**Product:** a flat precision vise for wire EDM machines

**Who needs it, and why**
- Toolrooms that cut small plates and blocks. The vise is bolted flat to the table and holds the work beyond the table's edge, where the wire can reach it.
- There is little room between the wire's two nozzles. Ordinary vises are too tall and rust in the flushing water.

**Goals**
- Grip any width from 0 to 90 mm, without gaps.
- Go from one width to any other in under a minute. One hex key works everything on the vise.
- Work rests in the vise before it is gripped, its underside level with the table face.

**Targets**
- Grip: at least 1.4 kN with 3 N·m on the key, held through an unattended cut
- Work: up to 5 kg
- Gripping faces: at least 25 mm long, measured outwards from the table
- Gripping faces square to the table face within 0.01 mm in 100 mm
- Mass: at most 1.5 kg
- Space at any setting: 240 x 120 mm in plan, 25 mm above the table face, 4 mm below it

**Must fit**
- Tapped M6 holes in the table: two 100 mm apart, and three in a line at 33.5 mm spacing, on the same centre and 7 mm nearer the table's edge
- The edge is 25 mm beyond the row of three.

**Environment**
- Deionised flushing water, daily use, years of sliding wear

**Business**
- 600 a year
- Factory cost: at most €300 each
- Processes and suppliers are open.

**Design reasoning**

**What the space and the loads ask for**

The tightest limit is the 4 mm below the table face. Anything that wraps around the vise outside the table's edge has to live in it. The 1.5 kg limit sets the thickness. I take 14 mm plate; 18 mm would add about (180 x 42 + 30 x 31 + 1,330) mm² x 4 mm = 39 cm³, or 0.3 kg, to a vise that weighs 1.3 kg.

The main load case is 3 N·m on the key. The work's 50 N is small beside it.

**Reaching 90 mm without a long screw**

The obvious layout is a screw along the vise, held in an end block and threaded into the jaw. With an M5 x 0.8 thread, 90 mm takes 112 turns, and the push does nothing to seat the jaw.

I split the movement instead. The jaw slides freely along a rail. A yoke straddles jaw and rail and is pinned to the rail in one of a row of holes. A short screw in the yoke's bridge pushes the jaw. A toothed rack would also give steps, but its teeth need form cutting and grinding; drilled and reamed holes suit the €300 better.

With the pin in one hole, the jaw can go 6.7 mm forward of mid-stroke, until the knob meets the bridge, and 6.1 mm back, until the jaw's recess meets the yoke. That is 12.8 mm. The holes are 8.5 mm apart, so neighbouring ranges overlap. Eleven holes would reach 90.8 mm; the 180 mm body has room for 13, which reach 108 mm.

**Why the screw slants**

The screw lies at 45 degrees to the rail at mid-stroke, so it pushes the jaw onto the rail as well as towards the work. Over the stroke it swings from 39 to 53 degrees.

At a friction of 0.15, the thread takes 2.24 mm x tan(3.3° + 9.8°) = 0.52 N·mm per newton and the ball tip about 0.1. So 3 N·m gives 3,000 / 0.62 = 4.8 kN along the screw. After rail friction, the grip is 4.8 x (cos 53° - 0.15 sin 53°) = 2.3 kN at the steep end and 3.3 kN at the shallow end. At 60 degrees it would be only 1.8 kN in mid-stroke and less beyond. At 30 degrees the screw's line would cross the rail only 7 mm behind the gripping face, and the jaw would tip more easily.

**Keeping the jaw on the rail**

The rail is 9 mm thick at its top and 7.5 mm below a lip on the underside. The jaw rests on the rail's upper face by a 3 mm skirt. A 7 mm skirt below hooks under the lip with 0.03 mm of play. Without the hook, nothing holds the jaw down when work is gripped in the last few millimetres of the jaws, where the reaction passes behind the jaw's heel.

The hook has to be ground. Its top lies 1.23 mm lower than the end of the upper skirt, so a straight wheel 1 mm wide can pass under that skirt and reach it.

**A fork that fits under the table's plane**

The yoke has two 5 mm legs with 9.2 mm between them. It is 19.2 mm thick, so its lower leg stands 2.6 mm below the table face. Each leg carries about 2.4 kN over (9 - 6) x 5 = 15 mm² beside the pin, or about 160 MPa.

A plain pin with a clip needs some 2 mm beyond the leg, which makes 4.6 mm and breaks the limit. I use a shoulder screw. Its ground 5.98 mm shank bears in both legs and the rail, and an M4 x 0.5 tail holds it in. The tip ends 2.9 mm below the table face.

With the load spread evenly over legs and rail, the shank bends with 2.33 kN x 4.7 mm = 11 N·m. Its section modulus is 21 mm³, so the stress is about 520 MPa. The pin is hardened to about 48 HRC, which yields near 1,300 MPa.

The margin is for grease. If it lowers the friction to 0.10, 3 N·m gives about 6.5 kN. The pin then bears 520 x 6.5 / 4.8 = 710 MPa, and the yoke's legs 3,250 / 15 = 220 MPa. A 4.88 mm shank, with 11.4 mm³, would be at its yield. The thicker pin sets the holes' pitch, and their height, just clear of the rail's lip.

**Ledges for the work**

Each jaw carries a 2.6 mm plate on its underside that stands 2 mm into the opening. The work lies on the two plates, level with the table face. Ledges in one piece with the jaws would need stock over 16.6 mm thick and a step that interrupts the grinding of the underside. Separate plates of one shape are cheaper. M4 x 12 screws, sunk 4.6 mm, end flush with the plates: 14 - 4.6 + 2.6 = 12.

Straight ledges would meet at an opening of 4 mm. So each plate's edge is cut into three teeth, which pass between those of the other plate. The gaps are 2 + 2 + 0.6 = 4.6 mm deep, because each tooth ends 2 mm under the other jaw. The 0.6 mm, left beside the teeth too, allows for the plates' play on their screws. The work rests on (4.3 + 2 x 4.6) / 30 = 45% of each edge. Above the gaps both jaws are milled back 0.2 mm, so that the teeth pass even while the sliding jaw droops.

**One steel, ground where it matters**

Type 304 stays soft, and ordinary tool steel rusts. Martensitic stainless 420 hardens and resists the water, so every made piece is 420. Body and sliding jaw go to 50 to 55 HRC; yoke and pin are tempered tougher.

At 600 a year a casting tool buys little, since the working faces must be ground anyway.

- **Body:** milled from plate, hardened and ground. The fixed jaw is part of it, so no joint can shift. The channels run right through, and a 2.5 mm relief at the jaw's foot lets the wheel run out.
- **Sliding jaw:** milled, broached in the undercut, hardened and ground.
- **Yoke:** milled, slotted and tapped, then hardened and ground through both pin holes in line.
- **Plates:** laser cut, drilled, tapped, hardened and ground.
- **Pin and clamp screw:** turned, with broached sockets. The clamp screw is hard-chromed, because stainless threads gall on each other. The pin's thread can gall too, and has no coating in the model yet; one must be chosen before release.

The four M4 plate screws are bought. Their sockets, the pin's and the knob's all take a 3 mm key.

**Putting it together**

1. Screw one plate to the fixed jaw and one to the sliding jaw.
2. Slide the jaw on from the rail's free end.
3. Run the clamp screw into the yoke.
4. Lower the yoke over jaw and rail.
5. Put in the pin and screw it home.

**Check against the brief**

- **Opening 0 to 90 mm:** met, 0 to 108 mm with both plates on.
- **New width in under a minute:** to be tested. The pin takes about six turns out and six back in.
- **One key:** met, 3 mm, for all but the M6 table bolts, which take 5 mm.
- **Work level with the table:** met once the screw seats the jaw, missed before that. While the screw is slack, 0.03 mm of play over 6.5 mm of guide lets the jaw droop about 0.26 degrees. The jaw needs some play to slide, so I ask the buyer: may its ledge lie up to 33 x 0.03 / 6.5 = 0.15 mm low until the work is gripped?
- **Grip 1.4 kN:** met by calculation, 2.3 kN at the worst angle. The pin's strength is to be tested.
- **Grip holds unattended:** met; the thread's lead angle of 3.3 degrees is well below its friction angle, 9.8 degrees, or 6.6 with grease.
- **5 kg:** met for work whose weight lies over the ledges; friction on two faces holds 2 x 0.15 x 2.3 kN = 690 N. For work that reaches further out it isn't shown: tipping, both before and after gripping, has to be worked out for the buyer's longest piece.
- **Gripping faces 25 mm:** met, about 31 mm above the relief.
- **Squareness:** to be tested; it rests on the grinding.
- **Mass 1.5 kg:** met, about 1.3 kg.
- **Space:** met. The most is about 208 x 107 mm in plan, 20.8 mm above the table face and 3.0 mm below, with the fork's 0.1 mm of play.
- **M6 pattern and table edge:** met, with holes 100 and 33.5 mm apart and 14.5 - 7.5 = 7 mm between the rows. The yoke stays 5.4 mm outside the edge.
- **Water and wear:** to be tested.
- **€300:** not costed; suppliers' prices for 600 a year, grinding included, have to settle it. Drilled holes, plates of one shape and bought screws serve it.

The pin is the weak spot of this thin vise, and a broken pin drops the work. Its fatigue life in the flushing water, at up to 710 MPa each time the vise is tightened, must be worked out before the pin is released.

A stop for the clamp screw is missed: backed out too far, the screw comes free of the yoke. A ring behind its ball tip would hold it in, but the ring's room at the jaw, the strength left in the tip and the key's push on the ring have to be worked out first. The model doesn't have it.

To the buyer: the vise can't be released until you have agreed to the jaw's 0.15 mm droop.

design.py (build123d, millimetres) builds the pieces and their assembly, and ends with product, the parts list, where each made piece names the folder of its shop programs. Its other words: bodies: what moves as one, the first standing still; joints: a tree, each at 0 in the pose drawn; after: joints that move first; holds_by: the pair that keeps a setting, or hand, or load; stops: copies that meet at the end of a range; loops: pins that close a linkage; order: each copy with the way it comes from, and how far; show: about six seconds of the product at work; stands: false if it is held, hung or bolted down; mounted: what a wall, door or bench holds; comes_out: pulls right out; carries: the load of its use; yearly: how many are made in a year; spec: the ratings, loads, sizes and flows of such a product; turn: leaves its place by turning.

FILE: design.py
"""Flat wire EDM vise: a pinned yoke and a slanted screw press the sliding jaw forward and down."""
from math import atan2, cos, degrees, hypot, radians, sin, sqrt

from build123d import *


# Body
LENGTH, HEIGHT, THICK = 180, 90, 14
FIXED_JAW_L = 30
RAIL_TOP = 57.5
CHANNEL_LOW, CHANNEL_HIGH = 42, 59  # a channel along each face leaves the rail
RAIL_T = 9
# The lip reaches lower than the jaw's front skirt, so that a straight wheel passes that skirt to grind the hook
LIP_T, LIP_OUT = 4.2, 1.5  # the rail's rear flank is cut back under a lip, which the jaw hooks under
ROOT_R = 0.5  # in the corners of channels, recesses and guide, against cracks in the quench
RAIL_CHAMFER = 0.5  # on rail and hook; each clears the other's round corner
RELIEF_D, RELIEF_AT = 2.5, (FIXED_JAW_L + 0.3, RAIL_TOP - 0.3)  # wheel run-out at the foot of the fixed jaw
HOLE_D, HOLE_CSK, HOLE_COUNT, HOLE_PITCH = 6.1, 7.1, 13, 8.5
REAR_CSK = 6.6  # the rear mouths stay clear of the lip's root
HOLE_X, HOLE_Z = 43, 49.4
MOUNT_D, MOUNT_CBORE, MOUNT_DEPTH = 6.6, 10.5, 6.5  # for ISO 4762 M6 table bolts
INNER_SPAN, INNER_Z = 67, 14.5
OUTER_SPAN, OUTER_Z = 100, 7.5

# Sliding jaw
JAW_L, JAW_H = 46.5, HEIGHT - RAIL_TOP
SKIRT = 3  # in use the jaw lies on this skirt, with no play, and both ledges are then in one plane
REAR_SKIRT = 7  # its hook keeps the jaw on the rail and its nose down, and its depth limits droop
GUIDE_PLAY, LIP_CLEAR = 0.03, ROOT_R  # at the hook's two ground faces; beside the lip, for a round corner
SOLE_RELIEF = 0.3  # over the hook, where no wheel reaches, the sole stands clear of the rail
ANGLE = 45  # of the recesses to the rail
SLOPE = 19  # run and rise of the face that the screw bears on
SEAT_R, SEAT_DEPTH, SEAT_Z = 2, 1.5, 19.3  # a ball seat in that face, so high above the rail
RECESS_W, RECESS_LAND = 16.5, 0.5
NECK_T = 8.5  # what the two recesses leave

# Support plates and their ISO 4762 M4 screws
SCREW_D, SCREW_PITCH, SCREW_L = 4, 0.7, 12
SCREW_HEAD_D, SCREW_HEAD_H = 7, 4
KEY = 3  # one ISO 2936 hexagon key fits these screws, the pin and the knob
SOCKET = KEY + 0.06  # across flats; within the 3.02 to 3.08 of ISO 4762, bare or plated
SCREW_CLEAR, SCREW_CBORE, SCREW_DEPTH = 4.5, 7.5, 4.6
SCREW_INSET, SCREW_SPAN, SCREW_Z = 6, 20, 74
LEDGE = 2  # cut into teeth, which pass between those of the other plate, as that is turned half round
TOOTH_PITCH, TOOTH_PLAY = 10.4, 0.6  # each plate can shift 0.25 on its screws
TOOTH_ROOM, TOOTH_RELIEF = LEDGE + TOOTH_PLAY, 0.2  # under each jaw, for the other's teeth; deeper than the droop
PLATE_W, PLATE_H = 12, 30  # a wider plate would stand in the yoke's way
PLATE_T, PLATE_R = 2.6, 1  # it reaches no further under the table's plane than the yoke's rear leg

# Yoke
YOKE_L, YOKE_W = 53.85, 9  # its length counts from the pin
BRIDGE, LEG, SLOT_W, SLOT_R = 7, 5, 9.2, 3.5
YOKE_T = SLOT_W + 2 * LEG
YOKE_CHAMFER = 0.4

# Anchor pin: a shoulder screw. Its plain shank bears in both legs, and its thread only keeps it in
PIN_HEAD_D, PIN_HEAD_H = 13, 4
PIN_BORE, PIN_PLAY = HOLE_D - 0.1, 0.02  # a close, ground fit in the yoke keeps the load off the thread
PIN_D, PIN_SOCKET = PIN_BORE - PIN_PLAY, 2.5
PIN_SEAT, PIN_FLOAT = 1.8, 0.1  # the shoulder seats so deep in the rear leg, and the head stays clear
PIN_THREAD, PIN_PITCH, PIN_THREAD_L = 4, 0.5, 3.5
PIN_NECK_D, PIN_NECK_W = 3.3, 1.2  # the threading tool runs out in it, and stops clear of the shoulder
SHANK_L = PIN_FLOAT + LEG + SLOT_W + PIN_SEAT
PIN_L = SHANK_L + PIN_THREAD_L

# Clamp screw
KNOB_D, KNOB_H = 13.5, 13
CLAMP_D, CLAMP_PITCH = 5, 0.8
CLAMP_L = 21
CLAMP_NECK_D, CLAMP_NECK_W = 3.8, 1.5
TIP_R, TIP_L = SEAT_R - 0.1, 3  # a ball end, which swivels in the jaw's seat
KNOB_SOCKET = 4
PILOT_OVER, CHIP_ROOM = 0.1, 0.5  # a socket's pilot hole is so much wider than the key, and deeper
CHAMFER = 0.5  # on the heads and the pin's tip
# The rims of both heads have a fine knurl and are drawn plain

# The setting: which hole the pin is in, and how far the jaws are apart
PIN_HOLE, OPENING = 5, 42.2

COS, SIN = cos(radians(ANGLE)), sin(radians(ANGLE))
RAIL_HOLES = [(HOLE_X + i * HOLE_PITCH, HOLE_Z) for i in range(HOLE_COUNT)]
MOUNT_HOLES = [(LENGTH / 2 - OUTER_SPAN / 2, OUTER_Z),
               *[(LENGTH / 2 + i * INNER_SPAN / 2, INNER_Z) for i in (-1, 0, 1)],
               (LENGTH / 2 + OUTER_SPAN / 2, OUTER_Z)]
FIXED_SCREWS = [(FIXED_JAW_L - SCREW_INSET, SCREW_Z + i * SCREW_SPAN / 2) for i in (-1, 1)]
JAW_SCREWS = [(SCREW_INSET, z - RAIL_TOP) for _, z in FIXED_SCREWS]
PLATE_HOLES = [(0, i * SCREW_SPAN / 2) for i in (-1, 1)]
JAW_OUTLINE = [(0, -REAR_SKIRT), (0, JAW_H), (JAW_L - SLOPE, JAW_H), (JAW_L, JAW_H - SLOPE), (JAW_L, -REAR_SKIRT)]
GUIDE_FRONT, GUIDE_REAR = -RAIL_T / 2, RAIL_T / 2 + LIP_CLEAR
HOOK_TIP, HOOK_TOP = RAIL_T / 2 - LIP_OUT + GUIDE_PLAY, -LIP_T - GUIDE_PLAY
SOLE_END = HOOK_TIP - ROOT_R
SEAT = Vector(JAW_L + JAW_H - SLOPE - SEAT_Z, 0, SEAT_Z) + Vector(COS, 0, SIN) * (SEAT_R - SEAT_DEPTH)  # its centre
# Where the lower and the upper wall of a recess cross the rail's top, from the gripping face
RECESS_LOW = JAW_L - (JAW_H - SLOPE) * COS / SIN - RECESS_LAND / SIN
RECESS_HIGH = RECESS_LOW - RECESS_W / SIN


def make_body():
    """Origin: bottom left, in the middle of the thickness."""
    with BuildPart() as body:
        with BuildSketch(Plane.XZ):
            Rectangle(LENGTH, RAIL_TOP, align=Align.MIN)
            Rectangle(FIXED_JAW_L, HEIGHT, align=Align.MIN)
        extrude(amount=THICK / 2, both=True)
        with BuildSketch(Plane.YZ):
            with Locations((RAIL_T / 2, CHANNEL_LOW)):
                RectangleRounded(THICK, CHANNEL_HIGH - CHANNEL_LOW, ROOT_R, align=Align.MIN)
            mirror(about=Plane.YZ)
            with Locations((RAIL_T / 2 - LIP_OUT, CHANNEL_LOW)):
                RectangleRounded(THICK, RAIL_TOP - LIP_T - CHANNEL_LOW, ROOT_R, align=Align.MIN)
        extrude(amount=LENGTH, mode=Mode.SUBTRACT)
        chamfer(body.edges().filter_by(Axis.X).filter_by_position(Axis.Z, RAIL_TOP, RAIL_TOP), RAIL_CHAMFER)
        for flank, mouth in ((Plane.XZ.offset(RAIL_T / 2), HOLE_CSK),
                             (Plane.XZ.rotated((0, 0, 180)).offset(RAIL_T / 2 - LIP_OUT), REAR_CSK)):
            with Locations(flank), Locations([(x * flank.x_dir.X, z) for x, z in RAIL_HOLES]):
                CounterSinkHole(HOLE_D / 2, mouth / 2, RAIL_T, counter_sink_angle=90)
        with Locations(Plane.XZ.offset(THICK / 2)):
            with Locations(RELIEF_AT):
                Hole(RELIEF_D / 2)
            with Locations(MOUNT_HOLES):
                CounterBoreHole(MOUNT_D / 2, MOUNT_CBORE / 2, MOUNT_DEPTH)
            with Locations(FIXED_SCREWS):
                CounterBoreHole(SCREW_CLEAR / 2, SCREW_CBORE / 2, SCREW_DEPTH)
        with Locations((FIXED_JAW_L, THICK / 2, HEIGHT)):  # room for the sliding jaw's teeth
            Box(TOOTH_ROOM, TOOTH_RELIEF, HEIGHT - RAIL_TOP, align=(Align.MAX, Align.MAX, Align.MAX),
                mode=Mode.SUBTRACT)
    return body.part


def make_sliding_jaw():
    """Origin: where the gripping face meets the rail's top."""
    with BuildPart() as jaw:
        with BuildSketch(Plane.XZ):
            Polygon(*JAW_OUTLINE[::-1], align=None)
        extrude(amount=THICK / 2, both=True)
        with BuildSketch(Plane.XZ.offset(NECK_T / 2)):
            Polygon((RECESS_HIGH - SKIRT * COS / SIN, -SKIRT), (RECESS_LOW, -SKIRT), (RECESS_LOW, 0),
                    (RECESS_LOW + JAW_L * COS, JAW_L * SIN), (RECESS_HIGH + JAW_L * COS, JAW_L * SIN), align=None)
        recess = extrude(amount=THICK, mode=Mode.PRIVATE)
        recess = recess.fillet(ROOT_R, recess.edges().group_by(Axis.Y)[-1].sort_by(SortBy.LENGTH)[-2:])
        add([recess, recess.mirror(Plane.XZ)], mode=Mode.SUBTRACT)
        with BuildSketch(Plane.XZ):  # below the sole the recesses run right through
            Polygon((RECESS_HIGH - REAR_SKIRT * COS / SIN, -REAR_SKIRT), (RECESS_LOW, -REAR_SKIRT), (RECESS_LOW, 0),
                    (RECESS_HIGH, 0), align=None)
        extrude(amount=THICK, both=True, mode=Mode.SUBTRACT)
        with BuildSketch(Plane.YZ) as guide:
            Polygon((-THICK, -REAR_SKIRT), (HOOK_TIP, -REAR_SKIRT), (HOOK_TIP, 0), (GUIDE_FRONT, 0),
                    (GUIDE_FRONT, -SKIRT), (-THICK, -SKIRT), align=None)
            with Locations((SOLE_END, HOOK_TOP)):  # the undercut
                RectangleRounded(GUIDE_REAR - SOLE_END, SOLE_RELIEF - HOOK_TOP, ROOT_R, align=Align.MIN)
            fillet(guide.vertices().sort_by_distance((GUIDE_FRONT, 0))[0], ROOT_R)
            chamfer(guide.vertices().sort_by_distance((HOOK_TIP, HOOK_TOP))[0], RAIL_CHAMFER)
        extrude(amount=JAW_L, mode=Mode.SUBTRACT)
        with Locations(SEAT):
            Sphere(SEAT_R, rotation=(0, -ANGLE, 0), mode=Mode.SUBTRACT)
        with Locations(Plane.XZ.offset(THICK / 2)), Locations(JAW_SCREWS):
            CounterBoreHole(SCREW_CLEAR / 2, SCREW_CBORE / 2, SCREW_DEPTH)
        with Locations((0, THICK / 2, 0)):  # room for the fixed jaw's teeth
            Box(TOOTH_ROOM, TOOTH_RELIEF, JAW_H, align=(Align.MIN, Align.MAX, Align.MIN), mode=Mode.SUBTRACT)
    return jaw.part


def make_support_plate():
    """Origin: between the holes, on the face that lies on the jaw; the ledge points to -x."""
    with BuildPart() as plate:
        with BuildSketch():
            with Locations((PLATE_W / 2 - SCREW_INSET - LEDGE, 0)):
                RectangleRounded(PLATE_W, PLATE_H, PLATE_R)
            with Locations([(-SCREW_INSET - LEDGE, (i + 0.25) * TOOTH_PITCH) for i in (-1, 0, 1)]):
                RectangleRounded(2 * (LEDGE + TOOTH_ROOM), TOOTH_PITCH / 2 + TOOTH_PLAY, ROOT_R, mode=Mode.SUBTRACT)
        extrude(amount=PLATE_T)
        with Locations(PLATE_HOLES):
            Hole(SCREW_D / 2)
    return plate.part


def make_yoke():
    """Origin: on the pin's axis; the clamp screw lies along z."""
    with BuildPart() as yoke:
        with BuildSketch(Plane.XZ):
            Circle(YOKE_W / 2)
            Rectangle(YOKE_W, YOKE_L, align=(Align.CENTER, Align.MIN))
        extrude(amount=YOKE_T / 2, both=True)
        chamfer(yoke.faces().filter_by(Axis.Y).edges(), YOKE_CHAMFER)
        with BuildSketch(Plane.YZ):
            RectangleRounded(SLOT_W, 2 * (YOKE_L - BRIDGE), SLOT_R)
        extrude(amount=YOKE_W, both=True, mode=Mode.SUBTRACT)
        with Locations(Plane.XZ.offset(YOKE_T / 2)):
            CounterBoreHole(PIN_THREAD / 2, PIN_BORE / 2, SHANK_L - PIN_FLOAT)  # ground, with a tapped end
        with Locations((0, 0, YOKE_L)):
            Hole(CLAMP_D / 2, BRIDGE + SLOT_R)
    return yoke.part


def hex_socket(top, depth):
    """A hexagon socket with its pilot hole, as a solid to take away."""
    with BuildPart() as socket:
        with BuildSketch(Plane.XY.offset(top)):
            RegularPolygon(SOCKET / 2, 6, major_radius=False)
        extrude(amount=-depth)
        with Locations((0, 0, top)):
            Cylinder((KEY + PILOT_OVER) / 2, depth + CHIP_ROOM, align=(Align.CENTER, Align.CENTER, Align.MAX))
    return socket.part


def head_profile(d, height):
    """Half section of a round head with both edges chamfered, from the axis on top to its underside."""
    r = d / 2
    return [(0, height), (r - CHAMFER, height), (r, height - CHAMFER), (r, CHAMFER), (r - CHAMFER, 0)]


def make_anchor_pin():
    """A plain shank under a wide head, with a smaller thread beyond its shoulder. Origin: under the head."""
    shank, neck, thread = PIN_D / 2, PIN_NECK_D / 2, PIN_THREAD / 2
    with BuildPart() as pin:
        with BuildSketch(Plane.XZ):
            Polygon(*head_profile(PIN_HEAD_D, PIN_HEAD_H), (shank, 0), (shank, -SHANK_L), (neck, -SHANK_L),
                    (neck, -SHANK_L - PIN_NECK_W), (thread, -SHANK_L - PIN_NECK_W), (thread, CHAMFER - PIN_L),
                    (thread - CHAMFER, -PIN_L), (0, -PIN_L), align=None)
        revolve(axis=Axis.Z)
        add(hex_socket(PIN_HEAD_H, PIN_SOCKET), mode=Mode.SUBTRACT)
    return pin.part


def make_clamp_screw():
    """A screw with a round knob and a ball end. Origin: under the knob."""
    thread, neck = CLAMP_D / 2, CLAMP_NECK_D / 2
    with BuildPart() as screw:
        with BuildSketch(Plane.XZ):
            with BuildLine():
                side = Polyline(*head_profile(KNOB_D, KNOB_H), (neck, 0), (neck, -CLAMP_NECK_W),
                                (thread, -CLAMP_NECK_W), (thread, TIP_L + thread - TIP_R - CLAMP_L),
                                (TIP_R, TIP_L - CLAMP_L), (TIP_R, TIP_R - CLAMP_L))
                RadiusArc(side @ 1, (0, -CLAMP_L), TIP_R)
                Line((0, -CLAMP_L), side @ 0)
            make_face()
        revolve(axis=Axis.Z)
        add(hex_socket(KNOB_H, KNOB_SOCKET), mode=Mode.SUBTRACT)
    return screw.part


def make_jaw_screw():
    """Bought: ISO 4762 M4. Origin: under the head."""
    with BuildPart() as screw:
        Cylinder(SCREW_HEAD_D / 2, SCREW_HEAD_H, align=(Align.CENTER, Align.CENTER, Align.MIN))
        Cylinder(SCREW_D / 2, SCREW_L, align=(Align.CENTER, Align.CENTER, Align.MAX))
        chamfer(screw.edges().group_by(Axis.Z)[0] + screw.edges().group_by(Axis.Z)[-1], SCREW_D / 10)
        with BuildSketch(Plane.XY.offset(SCREW_HEAD_H)):
            RegularPolygon(KEY / 2, 6, major_radius=False)
        extrude(amount=-SCREW_HEAD_H / 2, mode=Mode.SUBTRACT)
    return screw.part


JAW_X = FIXED_JAW_L + OPENING
PIN_X = HOLE_X + PIN_HOLE * HOLE_PITCH
PIVOT, BALL = Vector(PIN_X, 0, HOLE_Z), Vector(JAW_X, 0, RAIL_TOP) + SEAT
RUN, RISE = BALL.X - PIVOT.X, BALL.Z - PIVOT.Z
ALONG, LEAN = (BALL - PIVOT).normalized(), degrees(atan2(RISE, RUN))  # the yoke points from the pin to the seat
REACH = hypot(RUN, RISE) - SEAT_R  # from the pin to the screw's tip
SCREW_Y = SCREW_DEPTH - THICK / 2

if __name__ == "__main__":
    plate, jaw_screw = make_support_plate(), make_jaw_screw()
    yoke_place = Location(PIVOT, (0, 90 - LEAN, 0))
    assembly = Compound(children=[
        Location() * make_body(),  # Body-1
        Location((JAW_X, 0, RAIL_TOP)) * make_sliding_jaw(),  # Sliding jaw-1
        Location((FIXED_JAW_L - SCREW_INSET, THICK / 2, SCREW_Z), (-90, 0, 180)) * plate,  # Support plate-1
        Location((JAW_X + SCREW_INSET, THICK / 2, SCREW_Z), (-90, 0, 0)) * plate,  # Support plate-2
        *[Location((x, SCREW_Y, z), (90, 0, 0)) * jaw_screw for x, z in FIXED_SCREWS],  # Jaw screw
        *[Location((JAW_X + x, SCREW_Y, RAIL_TOP + z), (90, 0, 0)) * jaw_screw for x, z in JAW_SCREWS],  # Jaw screw
        yoke_place * make_yoke(),  # Yoke-1
        yoke_place * Location((0, 0, REACH + CLAMP_L)) * make_clamp_screw(),  # Clamp screw-1
        Location((PIN_X, -YOKE_T / 2 - PIN_FLOAT, HOLE_Z), (90, 0, 0)) * make_anchor_pin(),  # Anchor pin-1
    ])

# The jaw's travel with the pin in one hole: forward until the knob meets the bridge, back until a recess meets the yoke
KNOB_GAP = REACH + CLAMP_L - YOKE_L
CLOSE = RUN - sqrt((hypot(RUN, RISE) - KNOB_GAP)**2 - RISE**2)
BACK = PIN_X + (RAIL_TOP - HOLE_Z) * COS / SIN - JAW_X - RECESS_HIGH - YOKE_W / 2 / SIN
SWING = [degrees(atan2(RISE, RUN + travel)) - LEAN for travel in (BACK, -CLOSE)]
SHUT, LAST_HOLE = -OPENING, (HOLE_COUNT - 1 - PIN_HOLE) * HOLE_PITCH  # the travel along the whole rail
# Degrees of turn: the knob to both ends of its travel, the pin clear of the rail and out
KNOB_IN = 360 * KNOB_GAP / CLAMP_PITCH
KNOB_OUT = 360 * (hypot(RUN + BACK, RISE) - hypot(RUN, RISE)) / CLAMP_PITCH
PIN_CLEAR = 360 * (PIN_L - LEG + 0.5) / PIN_PITCH
PIN_OUT = 360 * (PIN_L + 1) / PIN_PITCH
STEEL = "stainless steel 420"

product = {
    "name": "Flat wire EDM vise",
    "yearly": 600,
    "pieces": {
        "Body": {"folder": "body", "material": STEEL, "finish": "stainless steel"},
        "Sliding jaw": {"folder": "sliding_jaw", "material": STEEL, "finish": "stainless steel"},
        "Support plate": {"folder": "support_plate", "material": STEEL, "finish": "stainless steel"},
        "Yoke": {"folder": "yoke", "material": STEEL, "finish": "stainless steel", "threads": [
            {"male": False, "d": CLAMP_D, "pitch": CLAMP_PITCH, "from": [0, 0, YOKE_L], "to": [0, 0, YOKE_L - BRIDGE]},
            {"male": False, "d": PIN_THREAD, "pitch": PIN_PITCH,
             "from": [0, SLOT_W / 2 + PIN_SEAT, 0], "to": [0, YOKE_T / 2, 0]}]},
        "Anchor pin": {"folder": "anchor_pin", "material": STEEL, "finish": "grey steel", "threads": [
            {"male": True, "d": PIN_THREAD, "pitch": PIN_PITCH, "from": [0, 0, -SHANK_L], "to": [0, 0, -PIN_L]}]},
        # The clamp screw is matt hard chrome, against galling; its finish gives only the look
        "Clamp screw": {"folder": "clamp_screw", "material": STEEL, "finish": "dark grey steel", "threads": [
            {"male": True, "d": CLAMP_D, "pitch": CLAMP_PITCH, "from": [0, 0, 0], "to": [0, 0, TIP_L - CLAMP_L]}]},
        "Jaw screw": {"bought": f"ISO4762 M{SCREW_D}x{SCREW_L}", "material": "stainless steel 304",
                      "finish": "stainless steel"},
    },
    "bodies": {
        "frame": ["Body-1", "Support plate-1", "Jaw screw-1", "Jaw screw-2"],
        "jaw": ["Sliding jaw-1", "Support plate-2", "Jaw screw-3", "Jaw screw-4"],
        "yoke": ["Yoke-1"], "screw": ["Clamp screw-1"], "pin": ["Anchor pin-1"],
    },
    "joints": [
        # The yoke swings on the pin. With the pin out, it slides along the rail with the jaw, and off its end
        {"name": "setting", "type": "turn-slide", "on": "frame", "moves": "yoke", "at": PIVOT, "axis": [1, 0, 0],
         "about": [0, -1, 0], "range": {"slide": [SHUT, LAST_HOLE], "turn": SWING},
         "after": {"pin": PIN_CLEAR}, "comes_out": True, "holds_by": ["Anchor pin-1", "Body-1"]},
        {"name": "jaw", "type": "slide", "on": "frame", "moves": "jaw", "at": [JAW_X, 0, RAIL_TOP], "axis": [1, 0, 0],
         "range": [SHUT, LAST_HOLE + BACK], "comes_out": True},
        {"name": "pin", "type": "screw", "on": "yoke", "moves": "pin", "at": PIVOT, "axis": [0, -1, 0],
         "pitch": PIN_PITCH, "range": [0, PIN_OUT], "comes_out": True},
        # Turned back beyond this range, the screw leaves its seat and then its thread
        {"name": "knob", "type": "screw", "on": "yoke", "moves": "screw", "at": PIVOT + ALONG * YOKE_L, "axis": -ALONG,
         "pitch": CLAMP_PITCH, "range": [-KNOB_OUT, KNOB_IN], "after": {"setting.slide": 0}},
    ],
    "loops": [{"type": "ball", "between": ["screw", "jaw"], "at": PIVOT + ALONG * (REACH + TIP_R), "axis": [0, 1, 0]}],
    "stops": [{"joint": "jaw", "at": SHUT, "between": ["Body-1", "Sliding jaw-1"]},
              {"joint": "knob", "at": KNOB_IN, "between": ["Clamp screw-1", "Yoke-1"]}],
    "order": [
        {"put": ["Body-1"]},
        {"put": ["Support plate-1"], "from": [0, 1, 0], "travel": 20},
        {"put": ["Jaw screw-1", "Jaw screw-2"], "from": [0, -1, 0], "travel": 25},
        {"group": "jaw", "steps": [
            {"put": ["Sliding jaw-1"]},
            {"put": ["Support plate-2"], "from": [0, 1, 0], "travel": 20},
            {"put": ["Jaw screw-3", "Jaw screw-4"], "from": [0, -1, 0], "travel": 25}]},
        {"put": ["@jaw"], "from": [1, 0, 0], "travel": LENGTH - JAW_X + 5},
        {"group": "yoke", "steps": [
            {"put": ["Yoke-1"]},
            {"put": ["Clamp screw-1"], "from": ALONG, "travel": 25}]},
        {"put": ["@yoke"], "from": ALONG, "travel": 60},
        {"put": ["Anchor pin-1"], "from": [0, -1, 0], "travel": 25},
    ],
    "show": [
        {"move": {"pin": PIN_CLEAR}, "seconds": 1},
        {"move": {"setting.slide": 6 * HOLE_PITCH}, "seconds": 1},
        {"move": {"setting.slide": -4 * HOLE_PITCH}, "seconds": 1.5},
        {"move": {"pin": 0}, "seconds": 1},
        {"move": {"knob": 0.9 * KNOB_IN, "setting.slide": -4 * HOLE_PITCH}, "seconds": 2},
    ],
    "stands": False, "mounted": ["Body-1"],  # in use the machine's own bolts hold it flat on the table

    "carries": [{"on": ["Support plate-1", "Support plate-2"], "newtons": 50, "way": [0, 1, 0]}],  # 5 kg, lying flat
    "spec": {
        "size": [LENGTH, None, None], "grams": 1300, "mates": [["Body-1", f"holes {OUTER_SPAN}"]],
        "work": [{"drive": "knob", "by": "hand", "out": "jaw", "travel": 1.2 * HOLE_PITCH, "newtons": 1400}],
        "loads": [{"joint": "knob", "newton_metres": 3},
                  {"on": "Body-1", "newtons": 3200, "way": [-1, 0, 0], "at": [FIXED_JAW_L, 0, SCREW_Z]}],
    },
}
